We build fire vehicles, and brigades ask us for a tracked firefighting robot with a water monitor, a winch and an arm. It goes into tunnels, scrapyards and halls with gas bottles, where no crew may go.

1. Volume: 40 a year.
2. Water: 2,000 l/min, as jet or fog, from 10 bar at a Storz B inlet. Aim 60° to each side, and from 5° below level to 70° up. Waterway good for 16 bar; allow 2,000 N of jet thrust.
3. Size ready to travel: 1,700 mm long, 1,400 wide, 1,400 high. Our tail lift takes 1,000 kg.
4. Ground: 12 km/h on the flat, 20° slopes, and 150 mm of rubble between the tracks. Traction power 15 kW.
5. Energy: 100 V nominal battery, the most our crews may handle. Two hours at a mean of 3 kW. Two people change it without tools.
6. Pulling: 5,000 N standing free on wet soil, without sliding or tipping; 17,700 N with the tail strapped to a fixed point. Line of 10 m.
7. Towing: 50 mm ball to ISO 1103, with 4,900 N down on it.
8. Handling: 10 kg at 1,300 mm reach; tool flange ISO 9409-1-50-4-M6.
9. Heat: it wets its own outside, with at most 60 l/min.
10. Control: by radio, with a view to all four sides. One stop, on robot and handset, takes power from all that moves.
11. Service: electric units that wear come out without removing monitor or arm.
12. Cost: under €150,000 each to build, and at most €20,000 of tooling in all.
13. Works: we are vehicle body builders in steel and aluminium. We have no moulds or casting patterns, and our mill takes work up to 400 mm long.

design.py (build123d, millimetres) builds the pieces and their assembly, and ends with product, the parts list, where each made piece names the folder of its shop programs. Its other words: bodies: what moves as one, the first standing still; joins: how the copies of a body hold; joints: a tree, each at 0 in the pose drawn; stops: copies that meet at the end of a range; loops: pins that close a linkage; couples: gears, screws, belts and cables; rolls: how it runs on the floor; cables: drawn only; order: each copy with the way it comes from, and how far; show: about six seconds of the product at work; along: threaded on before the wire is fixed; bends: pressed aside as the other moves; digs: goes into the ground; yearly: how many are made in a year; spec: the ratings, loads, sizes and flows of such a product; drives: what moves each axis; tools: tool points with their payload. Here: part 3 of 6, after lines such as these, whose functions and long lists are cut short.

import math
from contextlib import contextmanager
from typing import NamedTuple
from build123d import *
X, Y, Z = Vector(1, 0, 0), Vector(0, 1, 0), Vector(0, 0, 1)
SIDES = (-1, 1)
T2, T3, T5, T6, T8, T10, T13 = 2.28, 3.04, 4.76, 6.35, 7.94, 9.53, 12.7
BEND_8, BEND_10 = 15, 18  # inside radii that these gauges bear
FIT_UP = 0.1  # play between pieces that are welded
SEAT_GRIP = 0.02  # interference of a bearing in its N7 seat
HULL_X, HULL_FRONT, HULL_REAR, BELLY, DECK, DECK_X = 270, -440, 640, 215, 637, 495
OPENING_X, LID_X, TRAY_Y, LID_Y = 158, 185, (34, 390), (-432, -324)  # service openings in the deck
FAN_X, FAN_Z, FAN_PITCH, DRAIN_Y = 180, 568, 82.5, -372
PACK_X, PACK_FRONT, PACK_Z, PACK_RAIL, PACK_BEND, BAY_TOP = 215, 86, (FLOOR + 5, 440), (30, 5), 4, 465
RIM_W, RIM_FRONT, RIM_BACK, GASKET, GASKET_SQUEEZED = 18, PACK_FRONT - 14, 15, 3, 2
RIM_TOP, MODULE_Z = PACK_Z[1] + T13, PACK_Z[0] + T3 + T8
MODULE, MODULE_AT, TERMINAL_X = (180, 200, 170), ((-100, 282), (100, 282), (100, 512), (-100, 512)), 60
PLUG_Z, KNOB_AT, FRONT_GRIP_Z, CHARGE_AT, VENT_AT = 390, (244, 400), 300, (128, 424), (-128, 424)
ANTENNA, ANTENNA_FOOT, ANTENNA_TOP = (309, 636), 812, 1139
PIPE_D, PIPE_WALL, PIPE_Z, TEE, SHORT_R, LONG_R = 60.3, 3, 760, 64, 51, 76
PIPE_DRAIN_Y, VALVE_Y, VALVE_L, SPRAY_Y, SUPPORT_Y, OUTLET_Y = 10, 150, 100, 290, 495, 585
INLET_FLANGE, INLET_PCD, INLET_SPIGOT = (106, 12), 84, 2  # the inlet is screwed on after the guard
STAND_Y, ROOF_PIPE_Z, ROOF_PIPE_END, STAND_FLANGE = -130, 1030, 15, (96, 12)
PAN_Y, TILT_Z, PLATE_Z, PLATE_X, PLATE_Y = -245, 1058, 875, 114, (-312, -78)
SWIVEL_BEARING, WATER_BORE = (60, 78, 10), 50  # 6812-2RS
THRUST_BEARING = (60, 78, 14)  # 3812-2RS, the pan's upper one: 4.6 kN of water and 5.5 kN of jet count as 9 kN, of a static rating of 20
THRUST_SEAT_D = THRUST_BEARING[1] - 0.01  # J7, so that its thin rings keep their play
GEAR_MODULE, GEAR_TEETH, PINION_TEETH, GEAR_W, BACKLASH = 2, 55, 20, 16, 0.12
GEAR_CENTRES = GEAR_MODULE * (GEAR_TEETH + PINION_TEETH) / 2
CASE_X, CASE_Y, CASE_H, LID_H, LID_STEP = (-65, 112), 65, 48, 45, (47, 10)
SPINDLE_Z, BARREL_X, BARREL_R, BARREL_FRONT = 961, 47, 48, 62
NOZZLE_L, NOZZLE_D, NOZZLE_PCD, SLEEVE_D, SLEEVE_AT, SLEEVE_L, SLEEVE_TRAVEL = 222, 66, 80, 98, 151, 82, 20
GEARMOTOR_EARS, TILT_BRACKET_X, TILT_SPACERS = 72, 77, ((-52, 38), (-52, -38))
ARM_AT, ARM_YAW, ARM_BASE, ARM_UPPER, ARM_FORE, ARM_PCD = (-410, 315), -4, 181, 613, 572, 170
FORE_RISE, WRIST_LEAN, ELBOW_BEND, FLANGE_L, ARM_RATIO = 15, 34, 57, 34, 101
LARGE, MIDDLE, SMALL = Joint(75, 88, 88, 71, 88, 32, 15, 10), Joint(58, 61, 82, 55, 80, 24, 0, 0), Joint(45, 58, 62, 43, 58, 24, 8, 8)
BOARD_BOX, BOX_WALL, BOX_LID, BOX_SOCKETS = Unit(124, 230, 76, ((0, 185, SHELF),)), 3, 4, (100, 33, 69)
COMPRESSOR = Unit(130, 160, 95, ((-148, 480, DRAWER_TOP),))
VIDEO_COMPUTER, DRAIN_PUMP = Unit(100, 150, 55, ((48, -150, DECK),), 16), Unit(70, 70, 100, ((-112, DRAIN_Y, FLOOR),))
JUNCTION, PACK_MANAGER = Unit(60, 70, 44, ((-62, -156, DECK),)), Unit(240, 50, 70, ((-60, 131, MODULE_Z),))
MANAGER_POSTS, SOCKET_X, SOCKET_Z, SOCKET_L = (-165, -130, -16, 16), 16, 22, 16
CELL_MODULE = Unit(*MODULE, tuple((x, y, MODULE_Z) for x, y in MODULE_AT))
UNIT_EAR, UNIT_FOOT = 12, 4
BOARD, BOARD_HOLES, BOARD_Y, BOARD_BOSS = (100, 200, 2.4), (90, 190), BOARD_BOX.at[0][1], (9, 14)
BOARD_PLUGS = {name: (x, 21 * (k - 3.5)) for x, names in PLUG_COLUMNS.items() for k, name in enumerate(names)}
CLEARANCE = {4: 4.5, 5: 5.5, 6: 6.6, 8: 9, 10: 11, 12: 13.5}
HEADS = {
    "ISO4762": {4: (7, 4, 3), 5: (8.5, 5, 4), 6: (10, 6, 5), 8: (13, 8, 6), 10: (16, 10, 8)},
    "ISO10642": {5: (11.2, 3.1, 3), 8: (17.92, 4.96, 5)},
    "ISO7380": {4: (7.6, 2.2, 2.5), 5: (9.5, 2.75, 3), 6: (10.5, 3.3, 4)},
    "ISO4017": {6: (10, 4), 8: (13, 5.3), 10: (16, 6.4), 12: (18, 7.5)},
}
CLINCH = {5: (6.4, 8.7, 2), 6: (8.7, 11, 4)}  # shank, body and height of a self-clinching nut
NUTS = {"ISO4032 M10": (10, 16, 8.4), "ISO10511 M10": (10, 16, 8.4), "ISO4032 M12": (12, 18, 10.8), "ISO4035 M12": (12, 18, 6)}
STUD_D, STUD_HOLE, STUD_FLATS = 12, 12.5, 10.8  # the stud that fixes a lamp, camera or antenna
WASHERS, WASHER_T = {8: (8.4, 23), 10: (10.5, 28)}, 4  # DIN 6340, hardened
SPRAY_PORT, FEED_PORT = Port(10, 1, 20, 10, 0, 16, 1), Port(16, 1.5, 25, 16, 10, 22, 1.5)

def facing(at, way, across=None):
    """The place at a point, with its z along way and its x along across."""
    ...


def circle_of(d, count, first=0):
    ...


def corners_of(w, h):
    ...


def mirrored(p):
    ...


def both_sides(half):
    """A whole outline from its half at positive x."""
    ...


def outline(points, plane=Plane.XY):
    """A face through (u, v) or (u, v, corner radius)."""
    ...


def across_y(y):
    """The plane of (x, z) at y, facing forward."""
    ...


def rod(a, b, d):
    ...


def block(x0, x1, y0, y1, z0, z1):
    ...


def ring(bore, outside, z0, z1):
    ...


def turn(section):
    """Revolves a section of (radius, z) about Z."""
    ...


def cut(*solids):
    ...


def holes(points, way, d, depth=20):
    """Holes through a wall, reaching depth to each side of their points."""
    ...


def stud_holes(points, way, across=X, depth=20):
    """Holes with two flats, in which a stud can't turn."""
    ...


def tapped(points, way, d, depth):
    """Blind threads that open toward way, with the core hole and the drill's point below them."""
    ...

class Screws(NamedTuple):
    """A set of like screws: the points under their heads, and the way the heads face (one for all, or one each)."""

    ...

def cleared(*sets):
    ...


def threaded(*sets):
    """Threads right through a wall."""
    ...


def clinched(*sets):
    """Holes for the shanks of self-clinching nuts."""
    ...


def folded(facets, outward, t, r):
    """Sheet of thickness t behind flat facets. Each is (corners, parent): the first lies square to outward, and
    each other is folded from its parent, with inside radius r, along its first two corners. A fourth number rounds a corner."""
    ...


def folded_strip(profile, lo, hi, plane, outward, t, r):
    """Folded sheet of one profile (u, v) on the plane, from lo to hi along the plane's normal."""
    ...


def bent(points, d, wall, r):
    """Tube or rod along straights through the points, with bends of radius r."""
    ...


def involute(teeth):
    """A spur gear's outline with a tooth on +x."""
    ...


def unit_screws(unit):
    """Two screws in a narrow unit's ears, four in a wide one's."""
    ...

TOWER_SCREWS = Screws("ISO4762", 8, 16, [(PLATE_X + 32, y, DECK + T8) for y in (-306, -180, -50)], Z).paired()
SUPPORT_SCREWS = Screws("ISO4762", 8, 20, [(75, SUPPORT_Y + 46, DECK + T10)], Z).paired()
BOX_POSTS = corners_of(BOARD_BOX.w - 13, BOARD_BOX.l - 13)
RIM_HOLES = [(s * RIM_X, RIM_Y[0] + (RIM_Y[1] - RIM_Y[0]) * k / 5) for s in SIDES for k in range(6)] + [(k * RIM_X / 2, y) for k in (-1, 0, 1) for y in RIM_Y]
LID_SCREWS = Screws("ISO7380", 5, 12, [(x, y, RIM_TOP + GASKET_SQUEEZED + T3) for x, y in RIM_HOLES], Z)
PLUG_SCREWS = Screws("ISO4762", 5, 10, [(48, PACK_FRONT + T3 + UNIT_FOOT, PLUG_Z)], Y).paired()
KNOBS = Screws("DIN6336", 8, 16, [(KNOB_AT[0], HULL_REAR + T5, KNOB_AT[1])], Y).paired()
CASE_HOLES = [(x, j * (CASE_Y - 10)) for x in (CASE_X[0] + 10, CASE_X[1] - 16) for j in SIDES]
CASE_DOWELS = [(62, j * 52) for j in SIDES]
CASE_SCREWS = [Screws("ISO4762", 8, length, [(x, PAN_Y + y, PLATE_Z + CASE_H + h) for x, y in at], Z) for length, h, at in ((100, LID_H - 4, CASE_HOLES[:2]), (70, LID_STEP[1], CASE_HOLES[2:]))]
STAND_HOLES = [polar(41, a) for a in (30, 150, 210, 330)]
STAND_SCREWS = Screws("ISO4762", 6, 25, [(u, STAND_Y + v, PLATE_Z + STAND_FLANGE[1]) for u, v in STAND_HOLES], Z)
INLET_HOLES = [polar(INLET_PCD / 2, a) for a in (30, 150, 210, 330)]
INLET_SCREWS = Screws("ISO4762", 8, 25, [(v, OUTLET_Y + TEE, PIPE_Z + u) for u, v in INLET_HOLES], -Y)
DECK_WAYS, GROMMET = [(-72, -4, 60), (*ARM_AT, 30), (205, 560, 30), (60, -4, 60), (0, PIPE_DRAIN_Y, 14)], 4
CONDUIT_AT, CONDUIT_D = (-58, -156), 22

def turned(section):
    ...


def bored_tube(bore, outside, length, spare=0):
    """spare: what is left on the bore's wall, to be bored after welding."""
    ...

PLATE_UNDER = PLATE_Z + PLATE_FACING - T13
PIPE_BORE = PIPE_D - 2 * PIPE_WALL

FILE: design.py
def make_valve_body(drive):
    """Three-piece DN50 ball valve along z, whose middle comes out between its weld ends; a geared drive or a lever stands on its x side."""
    with BuildPart() as body:
        turn([(PIPE_BORE / 2, -VALVE_L / 2), (PIPE_D / 2, -VALVE_L / 2), (PIPE_D / 2, -34), (46, -30), (46, 30), (PIPE_D / 2, 34), (PIPE_D / 2, VALVE_L / 2), (PIPE_BORE / 2, VALVE_L / 2), (25, 30), (25, -30)])
        add(rod((40, 0, 0), (66, 0, 0), 34))
        add(block(66, 140, -42, 42, -55, 55) if drive else block(66, 72, -12, 12, -14, 14))
        with Locations(Rot(0, 90, 0)):
            Sphere(39.05, mode=Mode.SUBTRACT)
        cut(rod((0, 0, 0), (130, 0, 0), 16.1))
    return body.part


def make_valve_ball(drive):
    """Along the stem, z; the bore lies along x."""
    with BuildPart() as ball:
        Sphere(39)
        add(rod((0, 0, 0), (0, 0, 125 if drive else 78), 16))
        if not drive:
            add(block(-12, 100, -10, 10, 73, 78))
        holes([(0, 0, 0)], X, 50, 50)
    return ball.part


FEED_L, FEED_RISE = FEED_PORT.length + FEED_PORT.seal, FEED_PORT.proud + FEED_PORT.seal


def make_spray_valve():
    with BuildPart() as valve:
        add([rod((0, 0, -FEED_L), (0, 0, 0), FEED_PORT.d), block(-17, 17, -17, 17, 0, 34), rod((0, 0, 34), (0, 0, 74), 32), rod((0, 0, 18), (40, 0, 18), 16)])
        cut(rod((0, 0, -FEED_L), (0, 0, 24), 11), rod((0, 0, 18), (40, 0, 18), 10))
    return valve.part


def make_hose_nipple():
    with BuildPart() as nipple:
        turn([(5.5, -FEED_L), (FEED_PORT.d / 2, -FEED_L), (FEED_PORT.d / 2, 10), (11, 10), (11, 32), (5.5, 32)])
        with BuildSketch():
            RegularPolygon(11, 6, major_radius=False)
            Circle(5.5, mode=Mode.SUBTRACT)
        extrude(amount=9)
    return nipple.part


MONITOR_DRAIN_L = 40


def make_monitor_drain():
    """At the low point behind the main valve; it opens when the pressure is gone, and is drawn shut."""
    with BuildPart() as valve:
        turn([(4, -FEED_L), (FEED_PORT.d / 2, -FEED_L), (FEED_PORT.d / 2, 0), (11, 0), (11, 24), (7, 24), (7, MONITOR_DRAIN_L), (0, MONITOR_DRAIN_L), (0, 0), (4, 0)])
        hexagon(22, 0, 12)
        holes([(0, 0, MONITOR_DRAIN_L)], Z, 8, 30)
    return valve.part


def make_pipe_support():
    """Takes the drag of the hose."""
    foot = [(x, y, DECK) for x, y in both_sides([(95, SUPPORT_Y), (95, SUPPORT_Y + 64)])]
    web = [(-95, SUPPORT_Y, DECK), (95, SUPPORT_Y, DECK), (95, SUPPORT_Y, DECK + 50), (46, SUPPORT_Y, PIPE_Z - 12), (-46, SUPPORT_Y, PIPE_Z - 12), (-95, SUPPORT_Y, DECK + 50)]
    with BuildPart() as support:
        add(folded([(foot, None), (web, 0)], -Z, T10, BEND_10))
        holes([(0, SUPPORT_Y, PIPE_Z)], Y, PIPE_D + 3 * FIT_UP)
        cleared(SUPPORT_SCREWS)
    return support.part


def make_tower_leg(side):
    """Takes the jet's thrust down to the deck."""
    x, toe, low = side * (PLATE_X - 4), side * (PLATE_X + 48), (LID_Y[1] + 2, -25)
    wall = [(x, low[0], DECK + T8), (x, low[1], DECK + T8), (x, low[1], DECK + 50), (x, PLATE_Y[1] - 6, PLATE_UNDER), (x, PLATE_Y[0] + 6, PLATE_UNDER), (x, low[0], DECK + 50)]
    foot = [(u, y, DECK + T8) for u, y in ((x, low[0]), (x, low[1]), (toe, low[1]), (toe, low[0]))]
    with BuildPart() as leg:
        add(folded([(wall, None), (foot, 0)], X * side, T8, BEND_8))
        holes([(x, -188, 755)], X, 120)
        cleared(TOWER_SCREWS)
    return leg.part


def monitor_blank(top):
    with BuildPart() as plate:
        extrude(outline(both_sides([(PLATE_X, PLATE_Y[0], 8), (PLATE_X, PLATE_Y[1], 8)]), Plane.XY.offset(PLATE_UNDER)), top - PLATE_UNDER)
        holes([(0, PAN_Y, PLATE_Z), (0, STAND_Y, PLATE_Z)], Z, WATER_BORE + 3)
        holes([(*CONDUIT_AT, PLATE_Z)], Z, CONDUIT_D + 2)
    return plate.part


def make_monitor_plate():
    """Two O-rings seal on its top, which is faced to Ra 1.6 and tapped once risers, bend, tee and legs are welded on."""
    with BuildPart() as plate:
        add(monitor_blank(PLATE_Z))
        threaded(*CASE_SCREWS, STAND_SCREWS)
    return plate.part


FACE_SEAL = (66, 2.3)  # the recess for an O-ring 60 x 3
STAND_SECTION = [(FACE_SEAL[0] / 2, 0), (STAND_FLANGE[0] / 2 - 0.5, 0), (STAND_FLANGE[0] / 2, 0.5), (STAND_FLANGE[0] / 2, STAND_FLANGE[1] - 0.5), (STAND_FLANGE[0] / 2 - 0.5, STAND_FLANGE[1]), (27, STAND_FLANGE[1]), (27, FACE_SEAL[1]), (FACE_SEAL[0] / 2, FACE_SEAL[1])]


def make_stand_flange():
    with BuildPart() as flange:
        turn(STAND_SECTION)
        holes(STAND_HOLES, Z, CLEARANCE[6])
    return flange.part


# The inlet's flanges meet at z = 0; the spigot of one shuts the O-ring's recess in the other
FLANGE_BORE, RECESS_R, RECESS_DEPTH = 54, FACE_SEAL[0] / 2, FACE_SEAL[1] + INLET_SPIGOT
flange_rim = lambda z: [(INLET_FLANGE[0] / 2 - 0.5, 0), (INLET_FLANGE[0] / 2, math.copysign(0.5, z)), (INLET_FLANGE[0] / 2, z - math.copysign(0.5, z)), (INLET_FLANGE[0] / 2 - 0.5, z), (FLANGE_BORE / 2, z)]
TEE_FLANGE_SECTION = [*flange_rim(-INLET_FLANGE[1]), (FLANGE_BORE / 2, -RECESS_DEPTH), (RECESS_R, -RECESS_DEPTH), (RECESS_R, -0.5), (RECESS_R + 0.5, 0)]
INLET_FLANGE_SECTION = [*flange_rim(INLET_FLANGE[1]), (FLANGE_BORE / 2, -INLET_SPIGOT), (RECESS_R - 0.4, -INLET_SPIGOT), (RECESS_R - 0.1, 0.3 - INLET_SPIGOT), (RECESS_R - 0.1, 0)]


def make_tee_flange():
    with BuildPart() as flange:
        turn(TEE_FLANGE_SECTION)
        holes(INLET_HOLES, Z, CLEARANCE[INLET_SCREWS.d])
    return flange.part


def make_inlet_flange():
    with BuildPart() as flange:
        turn(INLET_FLANGE_SECTION)
        holes(INLET_HOLES, Z, INLET_SCREWS.d)
    return flange.part


# ---------------------------------------------------------------- monitor

JOURNAL_R, SEAT_R, RING_W = (SWIVEL_BEARING[0] + 0.01) / 2, (SWIVEL_BEARING[1] - SEAT_GRIP) / 2, SWIVEL_BEARING[2]
SEAL_BORE, SEAL_R, CLIP_R, HUB_W, KEY = SWIVEL_BEARING[0] + 0.15, 27.65, 28.5, GEAR_W + 4, (8, 5, 18)
KEYSEAT_W = KEY[0] - 0.02  # P9: it grips the key
LAND_R, COLLAR_R = JOURNAL_R - 0.025, 35  # past the first bearing's seat a journal is a push fit
groove = lambda r, top, width, land=LAND_R: [(land, top), (r, top), (r, top - width), (land, top - width)]
first_seat = lambda width: [(COLLAR_R, 0), (JOURNAL_R, 0), (JOURNAL_R, -width), (LAND_R, -width - 0.5)]
PAN_GEAR_TOP, PAN_CLIP, PAN_SEAL, PAN_END = -38, -68, -75, -83  # down from the spindle's shoulder
TILT_GEAR_TOP, TILT_CLIP, TILT_SEALS, TILT_END, PORT = -2 * BARREL_X, -2 * BARREL_X - HUB_W, (-14, -76), -119, (48, 12)
SPINDLE_TOP, TRUNNION_TOP = TILT_Z - LONG_R - SPINDLE_Z, LONG_R - BARREL_X
weld_end = lambda top: [(WATER_BORE / 2, top - 10), (PIPE_BORE / 2, top), (PIPE_D / 2, top), (COLLAR_R, top - 8)]
LID_BORE, LID_SEAL = 2 * COLLAR_R + 0.2, 3.5  # an O-ring in the spindle's collar keeps the spray out of the gear
SPINDLE_SECTION = [*weld_end(SPINDLE_TOP), *groove(COLLAR_R - 2.3, LID_SEAL + 2, 4, COLLAR_R), *first_seat(THRUST_BEARING[2]), *groove(CLIP_R, PAN_CLIP, 2.15), *groove(SEAL_R, PAN_SEAL, 4), (LAND_R, PAN_END + 1.5), (LAND_R - 0.8, PAN_END), (WATER_BORE / 2, PAN_END)]
TRUNNION_FLOOR = -BARREL_X - PORT[0] / 2
TRUNNION_SECTION = [*weld_end(TRUNNION_TOP), *first_seat(RING_W), *(p for z in TILT_SEALS for p in groove(SEAL_R, z, 4)), *groove(CLIP_R, TILT_CLIP, 2.15), (LAND_R, TILT_END + 1), (LAND_R - 0.8, TILT_END), (0, TILT_END), (0, TRUNNION_FLOOR), (WATER_BORE / 2, TRUNNION_FLOOR)]
PORT_ANGLE = 35


def keyseat(gear_top):
    with BuildSketch(Plane.YZ.offset(JOURNAL_R - KEY[1] / 2)) as seat:
        with Locations((0, gear_top - HUB_W / 2)):
            SlotOverall(KEY[2], KEYSEAT_W, rotation=90)
    extrude(seat.sketch, KEY[1], mode=Mode.SUBTRACT)


def make_pan_spindle():
    with BuildPart() as spindle:
        turn(SPINDLE_SECTION)
        keyseat(PAN_GEAR_TOP)
    return spindle.part


def make_tilt_trunnion():
    """Closed at its end, so that the water's thrust cancels; the port stays open over the whole tilt."""
    with BuildPart() as trunnion:
        turn(TRUNNION_SECTION)
        keyseat(TILT_GEAR_TOP)
        cut(Rot(0, 0, -PORT_ANGLE) * block(PORT[1], 40, -40, 40, TRUNNION_FLOOR, TRUNNION_FLOOR + PORT[0]))
    return trunnion.part


def make_key():
    """DIN 6885 parallel key, low form; it lies along z with its foot on x = 0."""
    with BuildPart() as key:
        with BuildSketch(Plane.YZ):
            SlotOverall(KEY[2], KEY[0], rotation=90)
        extrude(amount=KEY[1])
    return key.part


GEAR_R, PINION_R = GEAR_MODULE * (GEAR_TEETH / 2 + 1), GEAR_MODULE * (PINION_TEETH / 2 + 1)
GEAR_BORE, GEAR_KEYWAY, PINION_BORE, PINION_KEYWAY, PINION_HUB = SWIVEL_BEARING[0] + 0.02, JOURNAL_R + 2.8, 12, (4, 7.8), 10
GEAR_SECTION = [(GEAR_BORE / 2, 0.5), (GEAR_BORE / 2 + 0.5, 0), (35, 0), (35, 2), (GEAR_R, 2), (GEAR_R, 2 + GEAR_W), (35, 2 + GEAR_W), (35, HUB_W), (GEAR_BORE / 2 + 0.5, HUB_W), (GEAR_BORE / 2, HUB_W - 0.5)]
PINION_SECTION = [(PINION_BORE / 2, 0), (PINION_R, 0), (PINION_R, GEAR_W), (15, GEAR_W), (15, GEAR_W + PINION_HUB - 0.5), (14.5, GEAR_W + PINION_HUB), (PINION_BORE / 2 + 0.5, GEAR_W + PINION_HUB), (PINION_BORE / 2, GEAR_W + PINION_HUB - 0.5)]
PAN_SPACER_L = -THRUST_BEARING[2] - PAN_GEAR_TOP
SPACER_SECTION = [(r, z + PAN_SPACER_L / 2) for r, z in bored_tube(60.2, 68, PAN_SPACER_L)]


def make_swivel_gear():
    with BuildPart() as gear:
        turn(GEAR_SECTION)
        extrude(involute(GEAR_TEETH), HUB_W, mode=Mode.INTERSECT)
        cut(block(0, GEAR_KEYWAY, -KEY[0] / 2, KEY[0] / 2, 0, HUB_W))
    return gear.part


def make_pinion():
    with BuildPart() as pinion:
        turn(PINION_SECTION)
        extrude(involute(PINION_TEETH), GEAR_W + PINION_HUB, mode=Mode.INTERSECT)
        cut(block(0, PINION_KEYWAY[1], -PINION_KEYWAY[0] / 2, PINION_KEYWAY[0] / 2, 0, GEAR_W + PINION_HUB))
        cut(rod((0, 0, GEAR_W + PINION_HUB / 2), (-20, 0, GEAR_W + PINION_HUB / 2), 5))
    return pinion.part


def make_gear_spacer():
    return turned(SPACER_SECTION)


GEAR_ROOM, PINION_ROOM, CLIP_ROOM = 2 * GEAR_R + 5, 2 * PINION_R + 4, 73
CASE_OUTLINE = [(x, y, 8) for x, y in ((CASE_X[0], -CASE_Y), (CASE_X[1], -CASE_Y), (CASE_X[1], CASE_Y), (CASE_X[0], CASE_Y))]
CASE_SEAT, CASE_CLIP, LID_SEAT, SHOULDER_BORE, CASE_SEAL = HUB_W + RING_W, HUB_W + RING_W + 4, SPINDLE_Z - PLATE_Z - CASE_H, CLIP_ROOM - 2, FACE_SEAL[0] + 6
LID_COUNTERBORE, DOWEL = (15, 4), (6, 16)
LEAD_IN, SEAL_RAMP = (0.5, 45), (2, 30)  # length and angle; a ramp's mouth is 1 wider than the O-ring that enters it
WEEP_D, WEEP_Z = 3, (CASE_H - CASE_CLIP + 1.7, CASE_H - HUB_W + 1.7)  # from the floors of the circlip's room and the gear's

def bore(at, way, d, depth, lead_in=LEAD_IN):
    """A seat that opens toward way."""
    length, angle = lead_in
    mouth = d / 2 + length * math.tan(math.radians(angle))
    cut(facing(at, way) * Solid.revolve(outline([(0, 0), (mouth, 0), (d / 2, -length), (d / 2, -depth), (0, -depth)], Plane.XZ), 360, Axis.Z))


def make_gear_case():
    """Holds the pan swivel's seal and lower bearing; what seeps past the seal runs out by the weep holes."""
    with BuildPart() as case:
        extrude(outline(CASE_OUTLINE), CASE_H)
        holes([(0, 0, CASE_H)], Z, GEAR_ROOM, HUB_W)
        holes([(GEAR_CENTRES, 0, CASE_H)], Z, PINION_ROOM, HUB_W)
        bore(Z * (CASE_H - HUB_W), Z, 2 * SEAT_R, RING_W)
        holes([(0, 0, CASE_H)], Z, CLIP_ROOM, CASE_CLIP)
        bore(Z * (CASE_H - CASE_CLIP), Z, SEAL_BORE, CASE_H, SEAL_RAMP)
        holes([(0, 0, 0)], Z, CASE_SEAL, FACE_SEAL[1])
        holes(CASE_HOLES, Z, CLEARANCE[8], CASE_H)
        holes(CASE_DOWELS, Z, DOWEL[0], CASE_H)
        cut(*(rod((0, 0, z), (0, CASE_Y, z), WEEP_D) for z in WEEP_Z))
    return case.part


def make_gear_lid():
    with BuildPart() as lid:
        extrude(outline(CASE_OUTLINE), LID_H)
        cut(block(LID_STEP[0], CASE_X[1], -CASE_Y, CASE_Y, LID_STEP[1], LID_H))
        bore((0, 0, 0), -Z, THRUST_SEAT_D, LID_SEAT)
        bore(Z * LID_H, Z, LID_BORE, LID_H, SEAL_RAMP)
        holes([(GEAR_CENTRES, 0, 0)], Z, PINION_ROOM, LID_STEP[1])
        holes(CASE_HOLES, Z, CLEARANCE[8], LID_H)
        holes([(x, y, LID_H) for x, y in CASE_HOLES[:2]], Z, *LID_COUNTERBORE)
        holes(CASE_DOWELS, Z, DOWEL[0] + 0.02, LID_STEP[1])
        holes([(GEAR_CENTRES, s * GEARMOTOR_EARS / 2) for s in SIDES], Z, 5, LID_H)
    return lid.part


def make_gearmotor_case():
    """Its worm wheel's shaft points to -z; the motor lies along x."""
    with BuildPart() as case:
        with BuildSketch():
            RectangleRounded(54, 54, 10)
        extrude(amount=42)
        with BuildSketch():
            SlotOverall(GEARMOTOR_EARS + 14, 18, rotation=90)
        extrude(amount=UNIT_FOOT)
        add([rod((20, -5, 22), (88, -5, 22), 43), rod((88, -5, 22), (96, -5, 22), 36)])
        holes([(0, s * GEARMOTOR_EARS / 2) for s in SIDES], Z, CLEARANCE[5])
        cut(rod((0, 0, 0), (0, 0, 30), PINION_BORE + 0.05))
    return case.part


SHAFT_L = 28


def make_gearmotor_shaft():
    with BuildPart() as shaft:
        add([rod((0, 0, 29.8), (0, 0, -SHAFT_L), PINION_BORE - 0.02), block(0, PINION_KEYWAY[1] - 0.3, 0.02 - PINION_KEYWAY[0] / 2, PINION_KEYWAY[0] / 2 - 0.02, -4, 2 - SHAFT_L)])
    return shaft.part


BARREL_RELIEF = RING_W + 1
GALLERY_D, GALLERY_X, GALLERY_RAMP = 62.2, WATER_BORE / 2 + 0.5, 30  # the far O-ring passes the water bore's edge untouched, and a ramp leads it back in
NOZZLE_HOLES, HOOD_HOLES, SLIDE_HOLES = circle_of(NOZZLE_PCD, 4, 45), [(s * 22, y) for s in SIDES for y in (-30, 36)], [(s * 9, -52) for s in SIDES]


def make_barrel_block():
    """Turns on the trunnion; the origin is on the tilt axis."""
    with BuildPart() as barrel:
        add(block(-BARREL_X, BARREL_X, -BARREL_FRONT, BARREL_R, -BARREL_R, BARREL_R))
        for s in SIDES:
            bore(X * s * BARREL_X, X * s, 2 * SEAT_R, RING_W)
            holes([X * s * BARREL_X], X, SHOULDER_BORE, BARREL_RELIEF)
            bore(X * s * (BARREL_X - BARREL_RELIEF), X * s, SEAL_BORE, BARREL_X, SEAL_RAMP)
        ramp = GALLERY_X + (GALLERY_D - SEAL_BORE) / 2 / math.tan(math.radians(GALLERY_RAMP))
        revolve(outline(both_sides([(ramp, 0), (ramp, SEAL_BORE / 2), (GALLERY_X, GALLERY_D / 2)])), Axis.X, mode=Mode.SUBTRACT)
        cut(rod((0, 0, 0), (0, -BARREL_FRONT, 0), WATER_BORE), rod((0, FACE_SEAL[1] - BARREL_FRONT, 0), (0, -BARREL_FRONT, 0), FACE_SEAL[0]))
        tapped([(u, -BARREL_FRONT, v) for u, v in NOZZLE_HOLES], -Y, 6, 14)
        tapped([(-BARREL_X, y, z) for y, z in TILT_SPACERS], -X, 6, 12)
        tapped([(x, y, BARREL_R) for x, y in HOOD_HOLES], Z, 6, 13)
        tapped([(x, y, -BARREL_R) for x, y in SLIDE_HOLES], -Z, 5, 10)
    return barrel.part


SPACER_L = TILT_BRACKET_X - T6 - BARREL_X
TILT_SPACER_SECTION = ring(6.6, 12, 0, SPACER_L)


def make_tilt_spacer():
    return turned(TILT_SPACER_SECTION)


def make_tilt_bracket():
    with BuildPart() as bracket:
        extrude(outline([(y, z, 6) for y, z in ((-42, -46), (-108, -46), (-108, 46), (-42, 46))], Plane.YZ.offset(-TILT_BRACKET_X)), T6)
        holes([(-TILT_BRACKET_X, -GEAR_CENTRES, 0)], X, PINION_ROOM)
        holes([(-TILT_BRACKET_X, y, z) for y, z in TILT_SPACERS], X, CLEARANCE[6])
        holes([(-TILT_BRACKET_X, -GEAR_CENTRES, s * GEARMOTOR_EARS / 2) for s in SIDES], X, 5)
    return bracket.part


# The nozzle's pieces lie along z, from the barrel's front face
FLANGE_D, FLANGE_TOP, STEM_L = 94, T8 + 10, 235
SLEEVE_SEAL, BAFFLE_AT, SLIDE_R, SLIDE_EYE = 189, 204.5, 55, 168
SLEEVE_TAIL = (74, 40)  # inside the shroud
NOZZLE_R = NOZZLE_D / 2
NOZZLE_SECTION = [(FACE_SEAL[0] / 2, T8), (FLANGE_D / 2 - 0.5, T8), (FLANGE_D / 2, T8 + 0.5), (FLANGE_D / 2, FLANGE_TOP - 0.5), (FLANGE_D / 2 - 0.5, FLANGE_TOP), (NOZZLE_R, FLANGE_TOP), (NOZZLE_R, SLEEVE_SEAL - 2), (NOZZLE_R - 2.35, SLEEVE_SEAL - 2), (NOZZLE_R - 2.35, SLEEVE_SEAL + 2), (NOZZLE_R, SLEEVE_SEAL + 2), (NOZZLE_R, NOZZLE_L - 2), (NOZZLE_R - 1, NOZZLE_L), (30, NOZZLE_L), (WATER_BORE / 2, NOZZLE_L - 5), (WATER_BORE / 2, T8 + FACE_SEAL[1]), (FACE_SEAL[0] / 2, T8 + FACE_SEAL[1])]
BAFFLE_SECTION = [(0, 0), (9, 0), (9, 5.5), (31, 27.5), (31, 29.5), (30.5, 30), (0, 30)]
TAIL_R, TAIL_END = SLEEVE_TAIL[0] / 2, -SLEEVE_TAIL[1]
SLEEVE_SECTION = [(NOZZLE_R + 1, TAIL_END), (TAIL_R - 0.5, TAIL_END), (TAIL_R, TAIL_END + 0.5), (TAIL_R, 0), (SLEEVE_D / 2 - 1, 0), (SLEEVE_D / 2, 1), (SLEEVE_D / 2, SLEEVE_L - 1.5), (SLEEVE_D / 2 - 1.5, SLEEVE_L), (42, SLEEVE_L), (37, SLEEVE_L - 10), (37, 48), (NOZZLE_R + 0.1, 44), (NOZZLE_R + 0.1, TAIL_END + 2)]


def make_nozzle_body():
    with BuildPart() as body:
        turn(NOZZLE_SECTION)
        holes(NOZZLE_HOLES, Z, CLEARANCE[6], FLANGE_TOP)
    return body.part


def make_spider():
    """Holds the baffle's stem, and lies between two O-rings."""
    with BuildPart() as spider:
        with BuildSketch():
            Circle(FLANGE_D / 2)
            Circle(WATER_BORE / 2, mode=Mode.SUBTRACT)
            with Locations(*NOZZLE_HOLES):
                Circle(CLEARANCE[6] / 2, mode=Mode.SUBTRACT)
            Circle(12)
            with PolarLocations(16, 3):
                Rectangle(20, 6.5)
            Circle(5.25, mode=Mode.SUBTRACT)
        extrude(amount=T8)
    return spider.part


def make_stem_guide():
    """Centres the baffle in the mouth."""
    with BuildPart() as guide:
        with BuildSketch():
            Circle(10.5)
            with PolarLocations(16, 3):
                Rectangle(20, 5)
            Circle(WATER_BORE / 2 - 0.25, mode=Mode.INTERSECT)
            Circle(5.25, mode=Mode.SUBTRACT)
        extrude(amount=-T5)
    return guide.part


def make_baffle():
    """Leaves a ring of 910 mm2 in the mouth: 2,000 l/min with 6.7 bar at the nozzle. The stem's nuts set it."""
    with BuildPart() as baffle:
        turn(BAFFLE_SECTION)
        tapped([(0, 0, 0)], -Z, 10, 18)
    return baffle.part


def make_pattern_sleeve():
    """Drawn back, it lets the baffle's cone of 90 degrees pass as fog; pushed out, it gathers that into a jet.
    The water pushes back with 360 N, and 440 at 10 bar; guided over 82, it then takes 730 N at a friction of 0.3, and 150 for the seal."""
    with BuildPart() as sleeve:
        turn(SLEEVE_SECTION)
        tapped([(0, -SLEEVE_D / 2, SLIDE_EYE - SLEEVE_AT)], -Y, 5, 9)
    return sleeve.part


def make_slide_case():
    """The sleeve's actuator, under the nozzle; its tongue reaches back under the barrel."""
    with BuildPart() as case:
        add([block(-16, 16, -BARREL_R, -BARREL_R - 5, -18, 40), block(-18, 18, 15 - SLIDE_R, -17 - SLIDE_R, 26, SLEEVE_AT - 6)])
        cut(rod((0, -SLIDE_R, 80), (0, -SLIDE_R, SLEEVE_AT), 10.1))
        holes([(x, -BARREL_R, -y - BARREL_FRONT) for x, y in SLIDE_HOLES], Y, CLEARANCE[5])
    return case.part


def make_slide_rod():
    with BuildPart() as ram:
        add([rod((0, -SLIDE_R, 80), (0, -SLIDE_R, SLIDE_EYE), 10), block(-7, 7, -SLEEVE_D / 2, -SLEEVE_D / 2 - 12, SLIDE_EYE - 9, SLIDE_EYE + 9)])
        holes([(0, -SLIDE_R, SLIDE_EYE)], Y, CLEARANCE[5])
    return ram.part


# The hood is a weldment of aluminium sheet, drawn about the tilt axis; its corners are those of the inner skin
HOOD_FLOOR, HOOD_FRONT, HOOD_BACK, HOOD_BEND, HOOD_SEAM, CAMERA_AT = BARREL_R + T5, -176, -42, 3, 0.4, (-168, 92)
HOOD_BOX, HOOD_BOX_Y, HOOD_WAYS, HOOD_WAY_D = (56, 44, 40), -96, ((86, -88), (80, -145)), 10
SHROUD_X, SHROUD_Y, SHROUD_LOW, SHROUD_CAP, CAP_Y = 50, (-209, -115), -46, (26, 5), -190
CROWN_FRONT, CROWN_KNEE, CROWN_FOOT, CROWN_BACK_Z = Vector(50, -185, 140), Vector(54, -78, 137), Vector(100, HOOD_FRONT, HOOD_FLOOR), 124
CHEEK_X, CHEEK_BACK = 168, {-1: -14, 1: HOOD_BACK}  # the left one is cut back for the return bend
CHEEK_SIDE = [Vector(CHEEK_X, y, z) for y, z in ((-165, 59), (-165, -19), (-93, -12), (-93, 71))]
CHEEK_LIP, CHEEK_CHIN, CHEEK_TAIL = (Vector(141, -200, 50), Vector(141, -200, -30)), Vector(128, -180, -70), (Vector(138, -14, 28), Vector(138, -14, -16))
CHEEK_KEEL, CHEEK_TOP = (142, -98), (-135, 100)  # x and y of the lower facet's rear corner; y and z where the top facet meets the crown


def plane_through(a, b, c):
    return Plane(a, z_dir=(b - a).cross(c - a))


def on_plane(plane, *known):
    """The point of the plane that has two known coordinates; None stands for the third."""
    k = known.index(None)
    point, way = Vector(*(v or 0 for v in known)), (X, Y, Z)[k]
    return point + way * ((plane.origin - point).dot(plane.z_dir) / way.dot(plane.z_dir))


def seamed(corners, *edges):
    """A facet whose named edges, each from that corner to the next, stand back for a weld."""
    points, n = list(corners), len(corners)
    for k in edges:
        for end, toward in ((k, k - 1), ((k + 1) % n, (k + 2) % n)):
            points[end] = points[end] + (corners[toward] - corners[end]).normalized() * HOOD_SEAM
    return points


CROWN_SIDE, CROWN_TOP = plane_through(CROWN_FRONT, CROWN_FOOT, CROWN_KNEE), plane_through(CROWN_FRONT, CROWN_KNEE, mirrored(CROWN_KNEE))
LAMP_OUT = -plane_through(*CHEEK_SIDE[:2], CHEEK_LIP[0]).z_dir
HOOD_LAMP_AT = (CHEEK_SIDE[0] + CHEEK_SIDE[1] + CHEEK_LIP[0] + CHEEK_LIP[1]) / 4 + LAMP_OUT * T2


def make_hood():
    """The crown over the camera: a top with a rear facet and two sloping sides."""
    back, heel = (on_plane(CROWN_SIDE, None, HOOD_BACK, z) for z in (CROWN_BACK_Z, HOOD_FLOOR))
    top = [CROWN_FRONT, CROWN_KNEE, mirrored(CROWN_KNEE), mirrored(CROWN_FRONT)]
    side = seamed([CROWN_FRONT, CROWN_KNEE, back, heel, CROWN_FOOT], 1)
    rear = seamed([CROWN_KNEE, mirrored(CROWN_KNEE), mirrored(back), back], 1, 3)
    with BuildPart() as hood:
        add(folded([(top, None), (side, 0), ([mirrored(p) for p in side], 0), (rear, 0)], -Z, T2, HOOD_BEND))
    return hood.part


def make_hood_cheek(side):
    """A faceted pan that carries a lamp; its top leans on the crown."""
    a, b, c, d = CHEEK_SIDE
    crown = CROWN_SIDE.offset(T2)
    ridge = on_plane(crown, None, *CHEEK_TOP)
    on_crown = lambda plane, y: Vector(plane.intersect(crown).intersect(across_y(y)))
    brow, nape = on_crown(plane_through(a, CHEEK_LIP[0], ridge), HOOD_FRONT), on_crown(plane_through(a, d, ridge), HOOD_BACK - 18)
    keel = on_plane(plane_through(b, c, CHEEK_CHIN), *CHEEK_KEEL, None)
    upper, lower = (p + (q - p) * ((CHEEK_BACK[side] - p.Y) / (q.Y - p.Y)) for p, q in zip((d, c), CHEEK_TAIL))
    facets = [
        (CHEEK_SIDE, None),
        (seamed([a, b, CHEEK_LIP[1], CHEEK_LIP[0]], 1, 3), 0),
        ([b, c, keel, CHEEK_CHIN], 0),
        (seamed([c, d, upper, lower], 1, 3), 0),
        ([d, a, ridge, nape], 0),
        (seamed([CHEEK_CHIN, b, CHEEK_LIP[1]], 1), 2),
        (seamed([keel, c, lower], 1), 2),
        (seamed([ridge, a, CHEEK_LIP[0], brow], 1), 4),
        (seamed([nape, d, upper], 1), 4),
    ]
    flip = (lambda p: p) if side > 0 else mirrored
    with BuildPart() as cheek:
        add(folded([([flip(p) for p in points], parent) for points, parent in facets], -X * side, T2, HOOD_BEND))
        stud_holes([flip(HOOD_LAMP_AT)], flip(LAMP_OUT), Z.cross(flip(LAMP_OUT)), 8)
    return cheek.part


def make_hood_floor():
    """Carries crown and cheeks, and lies on the barrel by its tongue."""
    x, tongue = CHEEK_X - FIT_UP, BARREL_X - 12
    with BuildPart() as floor:
        extrude(outline(both_sides([(x - 10, HOOD_FRONT), (x, -158), (x, -98), (140, -62), (112, HOOD_BACK), (tongue, HOOD_BACK, 6), (tongue, BARREL_R - 2, 6)]), Plane.XY.offset(BARREL_R)), T5)
        holes([(x, y, BARREL_R) for x, y in HOOD_HOLES], Z, CLEARANCE[6])
        stud_holes([(0, HOOD_BOX_Y, BARREL_R)], Z)
        holes([(s * x, y, BARREL_R) for s in SIDES for x, y in HOOD_WAYS], Z, HOOD_WAY_D + GROMMET)
    return floor.part


def make_camera_wall():
    y = CAMERA_AT[0]
    top = on_plane(CROWN_TOP, 0, y + T3, None).Z - FIT_UP
    foot, head = (on_plane(CROWN_SIDE, None, y, z).X - FIT_UP for z in (HOOD_FLOOR, top))
    with BuildPart() as wall:
        extrude(outline(both_sides([(foot, HOOD_FLOOR), (head, top, HOOD_BEND + 1)]), across_y(y)), -T3)
        stud_holes([(0, *CAMERA_AT)], Y)
    return wall.part


CAP_SCREWS = Screws("ISO7380", 5, 10, [(SHROUD_X + SHROUD_CAP[1], CAP_Y, 0)], X).paired()
CAP_SECTION = [(CLEARANCE[5] / 2, 0), (SHROUD_CAP[0] / 2, 0), (SHROUD_CAP[0] / 2, SHROUD_CAP[1] - 1), (SHROUD_CAP[0] / 2 - 1, SHROUD_CAP[1]), (CLEARANCE[5] / 2, SHROUD_CAP[1])]


def make_nozzle_shroud():
    """A channel over the nozzle's neck, welded under the hood's floor."""
    with BuildPart() as shroud:
        add(folded_strip(both_sides([(SHROUD_X, SHROUD_LOW), (SHROUD_X, BARREL_R)]), -SHROUD_Y[1], -SHROUD_Y[0], Plane.XZ, X, T3, 8))
        threaded(CAP_SCREWS)
    return shroud.part


def make_shroud_cap():
    return turned(CAP_SECTION)


# ---------------------------------------------------------------- arm, one bought unit
# A joint's origin is where its axis crosses its stub's; z runs to its output and x along its stub.

ARM_WALL, CAP_SEAM = 4, 1


def joint_layers(j):
    """Where reducer, stator, brake and encoder begin along the joint's axis."""
    top = j.neck - 5
    return [top - j.r * f for f in (0, 0.42, 1.22, 1.45, 1.57)]


def cap_plane(j):
    return Plane((0, 0, j.cap - j.back), z_dir=Z.rotate(Axis.Y, j.slant))


def joint_shell(j, keep):
    with BuildPart() as shell:
        turn([(0, -j.back), (j.r, -j.back, 0.2 * j.r), (j.r, j.neck - 5), (0, j.neck - 5)])
        add(rod((0, 0, 0), (j.stub, 0, 0), 2 * j.stub_r))
        if j.blend:
            fillet(shell.edges().filter_by(GeomType.BSPLINE), j.blend)
        revolve(outline([(0, ARM_WALL - j.back), (j.r - ARM_WALL, ARM_WALL - j.back, 0.15 * j.r), (j.r - ARM_WALL, j.neck), (0, j.neck)], Plane.XZ), Axis.Z, mode=Mode.SUBTRACT)
        cut(rod((0, 0, 0), (j.stub, 0, 0), 2 * (j.stub_r - ARM_WALL)))
        split(bisect_by=cap_plane(j), keep=keep)
    return shell.part


def make_joint_housing(j):
    return joint_shell(j, Keep.TOP)


def make_joint_cap(j):
    """With a seam round its rim, a ring in its face and three sunk screw heads."""
    heads = [(u, v, -j.back) for u, v in circle_of(1.4 * j.r, 3, 60)]
    with BuildPart() as cap:
        add(joint_shell(j, Keep.BOTTOM))
        cut(Location(cap_plane(j)) * rod(-Z * CAP_SEAM, Z * CAP_SEAM, 3 * j.r) - rod(-Z * j.back, Z * j.neck, 2 * (j.r - CAP_SEAM)))
        revolve(outline(ring(1.05 * j.r, 1.05 * j.r + 3, -j.back, CAP_SEAM - j.back), Plane.XZ), Axis.Z, mode=Mode.SUBTRACT)
        holes(heads, Z, 7, 2)
        add([rod(Vector(p) + Z * 0.5, Vector(p) + Z * 2, 5.5) for p in heads])
    return cap.part


def make_joint_seal(j):
    return turned(ring(2 * j.r - 14, 2 * j.r + 1, j.neck - 5, j.neck - 0.3))


def make_joint_reducer(j):
    """Circular spline and cross-roller bearing."""
    top, bottom = joint_layers(j)[:2]
    return turned(ring(1.24 * j.r, 2 * (j.r - ARM_WALL), bottom, top))


def make_joint_output(j, bore):
    """Flexspline and flange; the flange fills the next link's bore."""
    bottom = joint_layers(j)[1] + 1
    return turned([(0.5 * j.r, bottom), (0.62 * j.r - 0.05, bottom), (0.62 * j.r - 0.05, j.neck), (bore, j.neck), (bore, j.neck + 6), (0.2 * j.r, j.neck + 6), (0.2 * j.r, j.neck - 4), (0.5 * j.r, j.neck - 4)])


def make_joint_rotor(j):
    """Wave generator, hollow shaft and magnets."""
    _, motor, brake, _, end = joint_layers(j)
    bore, shaft, wave, magnets = 0.2 * j.r, 0.28 * j.r, 0.5 * j.r - 0.1, 0.42 * j.r
    return turned([(bore, end + 0.5), (shaft, end + 0.5), (shaft, brake + 4), (magnets, brake + 4), (magnets, motor - 4), (shaft, motor - 4), (shaft, motor + 2), (wave, motor + 2), (wave, motor + 12), (bore, motor + 12)])


def make_joint_stator(j):
    _, top, bottom, *_ = joint_layers(j)
    return turned(ring(0.84 * j.r + 1, 1.44 * j.r, bottom, top))


def make_joint_brake(j):
    *_, top, bottom, _ = joint_layers(j)
    return turned(ring(0.56 * j.r + 0.1, 1.2 * j.r, bottom, top))


def make_joint_encoder(j):
    *_, top, bottom = joint_layers(j)
    return turned(ring(0.56 * j.r + 0.5, 0.95 * j.r, bottom, top))


def make_joint_board(j):
    top = joint_layers(j)[-1]
    with BuildPart() as board:
        turn(ring(0.4 * j.r, 1.36 * j.r, top - 1.6, top))
        with Locations((0, 0, top - 3.1)), PolarLocations(0.5 * j.r, 6, 30):
            Box(0.18 * j.r, 0.2 * j.r, 3)
    return board.part


def make_arm_foot():
    top, r = ARM_BASE - LARGE.neck, LARGE.stub_r - ARM_WALL
    with BuildPart() as foot:
        turn([(r, 0), (95, 0), (95, 10), (LARGE.r, 10), (LARGE.r, top), (r, top)])
        holes(circle_of(ARM_PCD, 4, 45), Z, CLEARANCE[8])
    return foot.part


def make_upper_arm():
    """From the shoulder's stub to the elbow's."""
    length, big, small = ARM_UPPER - LARGE.stub - MIDDLE.stub, LARGE.stub_r, MIDDLE.stub_r
    outside = [(big, 0), (big - 3, 10), (small + 4, 36), (small + 4, 60), (small - 1, 62), (small - 1, length - 22), (small, length - 20), (small, length)]
    return turned(outside + [(r - ARM_WALL, z) for r, z in reversed(outside)])


FOREARM_START = 100


def make_arm_elbow():
    """From the elbow's output face, round to the forearm along x."""
    r, bend = ELBOW_BEND - 1, ELBOW_BEND
    with BuildPart() as elbow:
        with BuildSketch():
            Circle(r)
            Circle(r - ARM_WALL, mode=Mode.SUBTRACT)
        revolve(axis=Axis((bend, 0, 0), Y), revolution_arc=90)
        cone = [(r, bend), (SMALL.r + 1, FOREARM_START), (SMALL.stub_r - ARM_WALL, FOREARM_START), (r - ARM_WALL, bend)]
        revolve(outline([(x, bend + v) for v, x in cone], Plane.XZ), Axis((0, 0, bend), X))
    return elbow.part


def make_forearm():
    return turned(ring(2 * (SMALL.stub_r - 3), 2 * SMALL.stub_r - 1, FOREARM_START, ARM_FORE - SMALL.stub))


def make_tool_flange():
    r = SMALL.stub_r - ARM_WALL
    with BuildPart() as flange:
        turn([(r, 0), (SMALL.r, 0), (SMALL.r, FLANGE_L - 10), (SMALL.r - 4, FLANGE_L - 6), (31.5, FLANGE_L - 6), (31.5, FLANGE_L), (15.75, FLANGE_L), (15.75, FLANGE_L - 6), (0, FLANGE_L - 6), (0, 16), (r, 16)])
        tapped([(u, v, FLANGE_L) for u, v in circle_of(50, 4, 45)], Z, 6, 8)
    return flange.part


# ---------------------------------------------------------------- battery and electrics


def make_battery_case():
    """Floor and sides. End, face and rim are welded to it all round, and no screw hole goes through the box."""
    with BuildPart() as case:
        add(folded_strip(both_sides([(PACK_X, PACK_Z[1]), (PACK_X, PACK_Z[0])]), -HULL_REAR, -PACK_FRONT, Plane.XZ, X, T3, PACK_BEND))
    return case.part


def make_battery_end():
    x = PACK_X - T3 - FIT_UP
    with BuildPart() as end:
        extrude(outline(both_sides([(x, PACK_Z[0] + T3, PACK_BEND + 0.5), (x, PACK_Z[1])]), across_y(PACK_FRONT)), -T3)
        cut(block(-31, 31, PACK_FRONT - 5, PACK_FRONT + 5, PLUG_Z - 16, PLUG_Z + 16))
        clinched(PLUG_SCREWS)
    return end.part


def make_module_frame():
    """Lies on the case's floor, and takes the screws of modules and manager."""
    with BuildPart() as frame:
        extrude(outline(both_sides([(195, PACK_FRONT + 5, 6), (195, HULL_REAR - 12, 6)]), Plane.XY.offset(MODULE_Z)), -T8)
        with BuildSketch(Plane.XY.offset(MODULE_Z)):
            with Locations(*MODULE_AT):
                RectangleRounded(MODULE[0] - 30, MODULE[1] - 14, 12)
        extrude(amount=-T8, mode=Mode.SUBTRACT)
        threaded(unit_screws(CELL_MODULE), unit_screws(PACK_MANAGER))
    return frame.part


def pack_top(z, t, open_middle=True):
    """The outline that rim, gasket and lid share."""
    extrude(outline(both_sides([(PACK_X, RIM_FRONT, 6), (PACK_X, HULL_REAR)]), Plane.XY.offset(z)), t)
    if open_middle:
        extrude(outline(both_sides([(PACK_X - RIM_W, RIM_FRONT + RIM_W, 6), (PACK_X - RIM_W, HULL_REAR - RIM_BACK, 6)]), Plane.XY.offset(z)), t, mode=Mode.SUBTRACT)


RIM_THREAD = 8.5


def make_battery_rim():
    with BuildPart() as rim:
        pack_top(PACK_Z[1], T13)
        tapped([(x, y, RIM_TOP) for x, y in RIM_HOLES], Z, LID_SCREWS.d, RIM_THREAD)
    return rim.part


def make_battery_gasket():
    """Closed-cell sponge, squeezed by a third."""
    with BuildPart() as gasket:
        pack_top(RIM_TOP, GASKET)
        cleared(LID_SCREWS)
    return gasket.part


def make_battery_lid():
    with BuildPart() as lid:
        pack_top(RIM_TOP + GASKET_SQUEEZED, T3, False)
        cleared(LID_SCREWS)
    return lid.part


def make_battery_face():
    """Its lower edge stands 1 over the pack's floor, so that the pack slides out onto a table."""
    with BuildPart() as face:
        extrude(outline(both_sides([(KNOB_AT[0] + 16, PACK_Z[0] + 1, 10), (KNOB_AT[0] + 16, BAY_TOP + 14, 10)]), across_y(HULL_REAR)), -T5)
        holes([(CHARGE_AT[0], HULL_REAR, CHARGE_AT[1])], Y, 22.5)
        holes([(VENT_AT[0], HULL_REAR, VENT_AT[1])], Y, STUD_HOLE)
        cleared(KNOBS)
    return face.part


CHARGE_L = 24


def make_charge_socket():
    """With its cap on."""
    return turned([(0, -CHARGE_L), (11, -CHARGE_L), (11, 0), (16, 0), (16, 4), (13, 4), (13, 8), (15, 8), (15, 24, 3), (0, 24)])


def make_battery_vent():
    with BuildPart() as vent:
        turn([(0, 0), (12, 0), (12, 9, 3), (0, 9)])
        stud()
    return vent.part


HANDLE_D, HANDLE_R = 12, 20
HANDLE_PATH = [Vector(x, HULL_REAR + T5 + y, KNOB_AT[1]) for x, y in ((-100, 0), (-100, 48), (100, 48), (100, 0))]


def make_battery_handle():
    with BuildPart() as handle:
        add(bent(HANDLE_PATH, HANDLE_D, 0, HANDLE_R))
    return handle.part


def make_busbar(span):
    with BuildPart() as bar:
        with BuildSketch():
            RectangleRounded(span + 30, 30, 5)
            with GridLocations(span, 0, 2, 1):
                Circle(CLEARANCE[8] / 2, mode=Mode.SUBTRACT)
        extrude(amount=T3)
    return bar.part


def make_cable_lug():
    with BuildPart() as lug:
        add([block(-10, 10, -20, 11, 0, T3), rod((0, -18, 7), (0, -40, 7), 14)])
        holes([(0, 0, 0)], Z, CLEARANCE[8])
    return lug.part


def unit_feet(unit):
    add(block(-unit.w / 2, unit.w / 2, -unit.l / 2 - UNIT_EAR, unit.l / 2 + UNIT_EAR, 0, UNIT_FOOT))
    holes([p[:2] for p in unit_screws(unit._replace(at=((0, 0, 0),))).points], Z, CLEARANCE[5], UNIT_FOOT)


def make_unit(unit):
    """A sealed case on feet, with fins and a keyed socket at each end."""
    with BuildPart() as case:
        with BuildSketch():
            RectangleRounded(unit.w, unit.l, 5)
        extrude(amount=unit.h - unit.fins)
        if unit.fins:
            with Locations((0, 0, unit.h - unit.fins / 2)), GridLocations(14, 0, int(unit.w / 14), 1):
                Box(3, unit.l - 12, unit.fins)
        for j in SIDES:
            for x0, x1 in ((7, 25), (-7, -25)) if unit.w < 90 else ((20 - unit.w / 2, unit.w / 2 - 20),):
                add(block(x0, x1, 0, j * (unit.l / 2 + SOCKET_L), SOCKET_Z - 9, SOCKET_Z + 9))
        unit_feet(unit)
    return case.part


def make_battery_manager():
    w, l, h, ((x, _, _),), *_ = PACK_MANAGER
    with BuildPart() as case:
        add([block(-w / 2, w / 2, -l / 2, l / 2, 0, h - 10), *(rod((u - x, 5, 0), (u - x, 5, h), 20) for u in MANAGER_POSTS)])
        unit_feet(PACK_MANAGER)
    return case.part


def make_hood_box():
    with BuildPart() as box:
        with BuildSketch():
            RectangleRounded(*HOOD_BOX[:2], 4)
        extrude(amount=HOOD_BOX[2])
        stud()
    return box.part


def make_compressor():
    """Piston pump and receiver on one base, for blowing the lenses clean."""
    with BuildPart() as compressor:
        add([rod((-28, -78, 36), (-28, 78, 36), 70), rod((38, -70, 28), (38, 30, 28), 52), block(14, 62, 30, 74, 2, COMPRESSOR.h), rod((38, 52, 60), (-28, 52, 60), 10)])
        unit_feet(COMPRESSOR)
    return compressor.part


def make_drain_pump():
    with BuildPart() as pump:
        turn([(0, 0), (34, 0), (34, 35), (26, 42), (26, DRAIN_PUMP.h, 5), (0, DRAIN_PUMP.h)])
        add(rod((0, 0, 70), (-42, 0, 70), 16))
        unit_feet(DRAIN_PUMP)
    return pump.part


def make_cell_module():
    w, l, h = MODULE
    with BuildPart() as module:
        add(block(-w / 2, w / 2, -l / 2, l / 2, 0, h - 8))
        with Locations((0, 0, h - 8)), GridLocations(0, l / 7, 1, 6):
            Box(w, 2, 6, mode=Mode.SUBTRACT)
        add([rod((s * TERMINAL_X, 0, h - 8), (s * TERMINAL_X, 0, h), 24) for s in SIDES])
        tapped([(s * TERMINAL_X, 0, h) for s in SIDES], Z, 8, 14)
        unit_feet(CELL_MODULE)
    return module.part


def make_connector(socket):
    """Blind-mate power connector; its flange lies on z = 0 and it mates toward -z."""
    with BuildPart() as connector:
        add([block(-56, 56, -24, 24, 0, UNIT_FOOT), block(-30, 30, -15, 15, 0, 16)])
        add(block(-35, 35, -20, 20, -30, 0) if socket else block(-30, 30, -15, 15, -34, 0))
        if socket:
            cut(block(-30.3, 30.3, -15.3, 15.3, -30, -7.5))
        holes([(-48, 0), (48, 0)], Z, CLEARANCE[5])
    return connector.part


def make_fan():
    with BuildPart() as fan:
        with BuildSketch():
            RectangleRounded(92, 92, 6)
            Circle(44, mode=Mode.SUBTRACT)
            Circle(18)
            with PolarLocations(30, 7):
                Rectangle(32, 12)
            with GridLocations(FAN_PITCH, FAN_PITCH, 2, 2):
                Circle(CLEARANCE[4] / 2, mode=Mode.SUBTRACT)
        extrude(amount=25)
    return fan.part


def make_board_box():
    """A die-cast case with sealed sockets in its ends, and bosses for the board."""
    w, l, h, *_ = BOARD_BOX
    wide, low, high = BOX_SOCKETS
    with BuildPart() as box:
        with BuildSketch():
            RectangleRounded(w, l, 6)
        extrude(amount=h)
        with BuildSketch(Plane.XY.offset(UNIT_FOOT)):
            RectangleRounded(w - 2 * BOX_WALL, l - 2 * BOX_WALL, 3)
        extrude(amount=h, mode=Mode.SUBTRACT)
        add([rod((u, v, 0), (u, v, h), 10) for u, v in BOX_POSTS])
        add([rod((u, v, 0), (u, v, BOARD_BOSS[1]), BOARD_BOSS[0]) for u, v in corners_of(*BOARD_HOLES)])
        add([block(-wide / 2, wide / 2, j * l / 2, j * (l / 2 + SOCKET_L), low, high) for j in SIDES])
        tapped([(u, v, h) for u, v in BOX_POSTS], Z, 4, 10)
        tapped([(u, v, BOARD_BOSS[1]) for u, v in corners_of(*BOARD_HOLES)], Z, 4, 8)
        unit_feet(BOARD_BOX)
    return box.part


def make_board_lid():
    with BuildPart() as lid:
        with BuildSketch():
            RectangleRounded(BOARD_BOX.w, BOARD_BOX.l, 6)
        extrude(amount=BOX_LID)
        holes(BOX_POSTS, Z, CLEARANCE[4])
    return lid.part


def make_control_board():
    with BuildPart() as board:
        with BuildSketch():
            Rectangle(*BOARD[:2])
            with GridLocations(*BOARD_HOLES, 2, 2):
                Circle(2.15, mode=Mode.SUBTRACT)
            for name, span in (("supply", 16), ("drive", 12.4)):  # for the power plugs' pegs
                with Locations(BOARD_PLUGS[name]), Locations((3.2, 0)), GridLocations(0, span, 1, 2):
                    Circle(1.5, mode=Mode.SUBTRACT)
        extrude(amount=BOARD[2])
    return board.part


STUD_L = 16


def stud():
    """The M12 stud that fixes a lamp, camera or antenna; it is no socket. The unit's lead is moulded into it, and has its
    keyed plug, 10 across so that it passes hole and nut, at the far end."""
    turn([(0, -STUD_L), (STUD_D / 2 - 0.8, -STUD_L), (STUD_D / 2, 0.8 - STUD_L), (STUD_D / 2, 0), (0, 0)])
    cut(*(block(s * STUD_FLATS / 2, s * STUD_D, -STUD_D, STUD_D, -STUD_L, 0) for s in SIDES))


def make_camera(d, depth):
    with BuildPart() as camera:
        turn([(0, 0), (d / 2, 0), (d / 2, depth - 2), (d / 2 - 2, depth), (d / 2 - 6, depth), (d / 2 - 8, depth - 4), (d / 4, depth - 4), (d / 4 - 2, depth - 1), (0, depth - 1)])
        stud()
    return camera.part


def make_lamp(w, h, depth, columns, rows):
    with BuildPart() as lamp:
        with BuildSketch():
            RectangleRounded(w, h, 3)
        extrude(amount=depth)
        with Locations((0, 0, depth)), GridLocations((w - 4) / columns, (h - 4) / rows, columns, rows):
            Box((w - 4) / columns - 4, (h - 4) / rows - 4, 5, mode=Mode.SUBTRACT)
        stud()
    return lamp.part


ANTENNA_BASE, ANTENNA_CAP = 96, 22


def make_antenna_base():
    with BuildPart() as base:
        turn([(0, 0), (19, 0), (19, ANTENNA_BASE - 10), (14, ANTENNA_BASE), (0, ANTENNA_BASE)])
        stud()
    return base.part


def make_antenna_rod():
    return turned(ring(12, 17, ANTENNA_BASE, ANTENNA_TOP - ANTENNA_FOOT - ANTENNA_CAP))


def make_antenna_cap():
    top = ANTENNA_TOP - ANTENNA_FOOT
    return turned([(0, top - ANTENNA_CAP), (10, top - ANTENNA_CAP), (10, top, 2), (0, top)])


def make_stop_button():
    return turned([(0, -40), (11, -40), (11, 0), (16, 0), (16, 10), (10, 10), (10, 18), (20, 18), (20, 30, 7), (0, 32)])


def make_key_switch():
    with BuildPart() as switch:
        turn([(0, -40), (11, -40), (11, 0), (15, 0), (15, 8), (11, 12), (0, 12)])
        add(block(-11, 11, -1.5, 1.5, 12, 32))
    return switch.part


def make_ring_nut():
    return turned(ring(22, 30, 0, 7))


# ---------------------------------------------------------------- standard parts


def hexagon(flats, z0, z1, mode=Mode.ADD):
    extrude(outline(circle_of(flats / math.cos(math.radians(30)), 6), Plane.XY.offset(z0)), z1 - z0, mode=mode)


def make_screw(standard, d, length):
    with BuildPart() as screw:
        turn([(0, -length), (d / 2 - 0.5, -length), (d / 2, 0.5 - length), (d / 2, 0), (0, 0)])
        if standard == "ISO4017":
            hexagon(HEADS[standard][d][0], 0, HEADS[standard][d][1])
        elif standard == "DIN6921":
            turn([(0, 0), (13, 0), (13, 2), (9, 3.5), (0, 3.5)])
            hexagon(16, 0, 11.5)
        elif standard == "DIN6336":
            turn([(0, 0), (9, 0), (9, 14), (20, 16), (20, 26, 3), (0, 26)])
            holes([(u, v, 22) for u, v in circle_of(46, 7)], Z, 12, 8)
        elif standard == "ISO10642":
            head, h, key = HEADS[standard][d]
            turn([(0, 0), (head / 2, 0), (d / 2, -h), (0, -h)])
            hexagon(key, -0.6 * h, 0, Mode.SUBTRACT)
        elif standard == "ISO4026":
            hexagon(d / 2, -d / 2, 0, Mode.SUBTRACT)
        elif standard != "ROD":
            head, h, key = HEADS[standard][d]
            rim = [(head / 2, h - 0.1 * d), (head / 2 - 0.1 * d, h)] if standard == "ISO4762" else [(head / 2, 0.15 * h), (0.42 * head, 0.6 * h), (0.22 * head, h)]
            turn([(0, 0), (head / 2, 0), *rim, (0, h)])
            hexagon(key, 0.45 * h, h, Mode.SUBTRACT)
    return screw.part


def make_nut(name):
    d, flats, h = NUTS[name]
    with BuildPart() as nut:
        hexagon(flats, 0, h)
        if "10511" in name:
            turn([(0, h), (0.75 * d, h), (0.64 * d, h + 0.3 * d), (0, h + 0.3 * d)])
        holes([(0, 0, 0)], Z, d)
    return nut.part


def make_washer(d):
    return turned(ring(*WASHERS[d], 0, WASHER_T))


def make_wing_nut():
    with BuildPart() as nut:
        turn([(0, 0), (10, 0), (8, 13), (0, 13)])
        extrude(outline(both_sides([(9, 3), (25, 16, 4), (21, 26, 4), (7, 13)]), Plane.XZ), 2, both=True)
        holes([(0, 0, 0)], Z, 10)
    return nut.part


def make_clinch_nut(d):
    shank, body, h = CLINCH[d]
    return turned([(d / 2, -0.9), (shank / 2, -0.9), (shank / 2, 0), (body / 2, 0), (body / 2, h), (d / 2, h)])


BLIND_NUT_THREAD = 5


def make_blind_nut(d):
    shank, body, _ = CLINCH[d]
    return turned([(d / 2, -0.9), (shank / 2, -0.9), (shank / 2, 0), (body / 2, 0), (body / 2, BLIND_NUT_THREAD + 2), (0, BLIND_NUT_THREAD + 2), (0, BLIND_NUT_THREAD), (d / 2, BLIND_NUT_THREAD)])


def make_grommet(bore, t):
    """Lines a hole that is GROMMET wider than its bore, in a wall from z = 0 down to -t."""
    r, hole, lip = bore / 2, (bore + GROMMET) / 2, (bore + GROMMET) / 2 + 1
    return turned([(r, 1.5), (lip, 1.5), (lip, 0), (hole, 0), (hole, -t), (lip, -t), (lip, -t - 1.5), (r, -t - 1.5)])

def make_slit_grommet(bore, t):
    with BuildPart() as slit:
        add(make_grommet(bore, t))
        cut(block(0, bore, -0.2, 0.2, -t - 2, 2))
    return slit.part


def make_bearing_ring(bearing, outer):
    bore, outside, width = bearing
    parting = bore + 0.32 * (outside - bore)
    return turned(ring(parting + 0.6, outside, 0, width) if outer else ring(bore, parting, 0, width))


def make_o_ring(bore, cord):
    with BuildPart() as o_ring:
        Torus((bore + cord) / 2, cord / 2)
    return o_ring.part
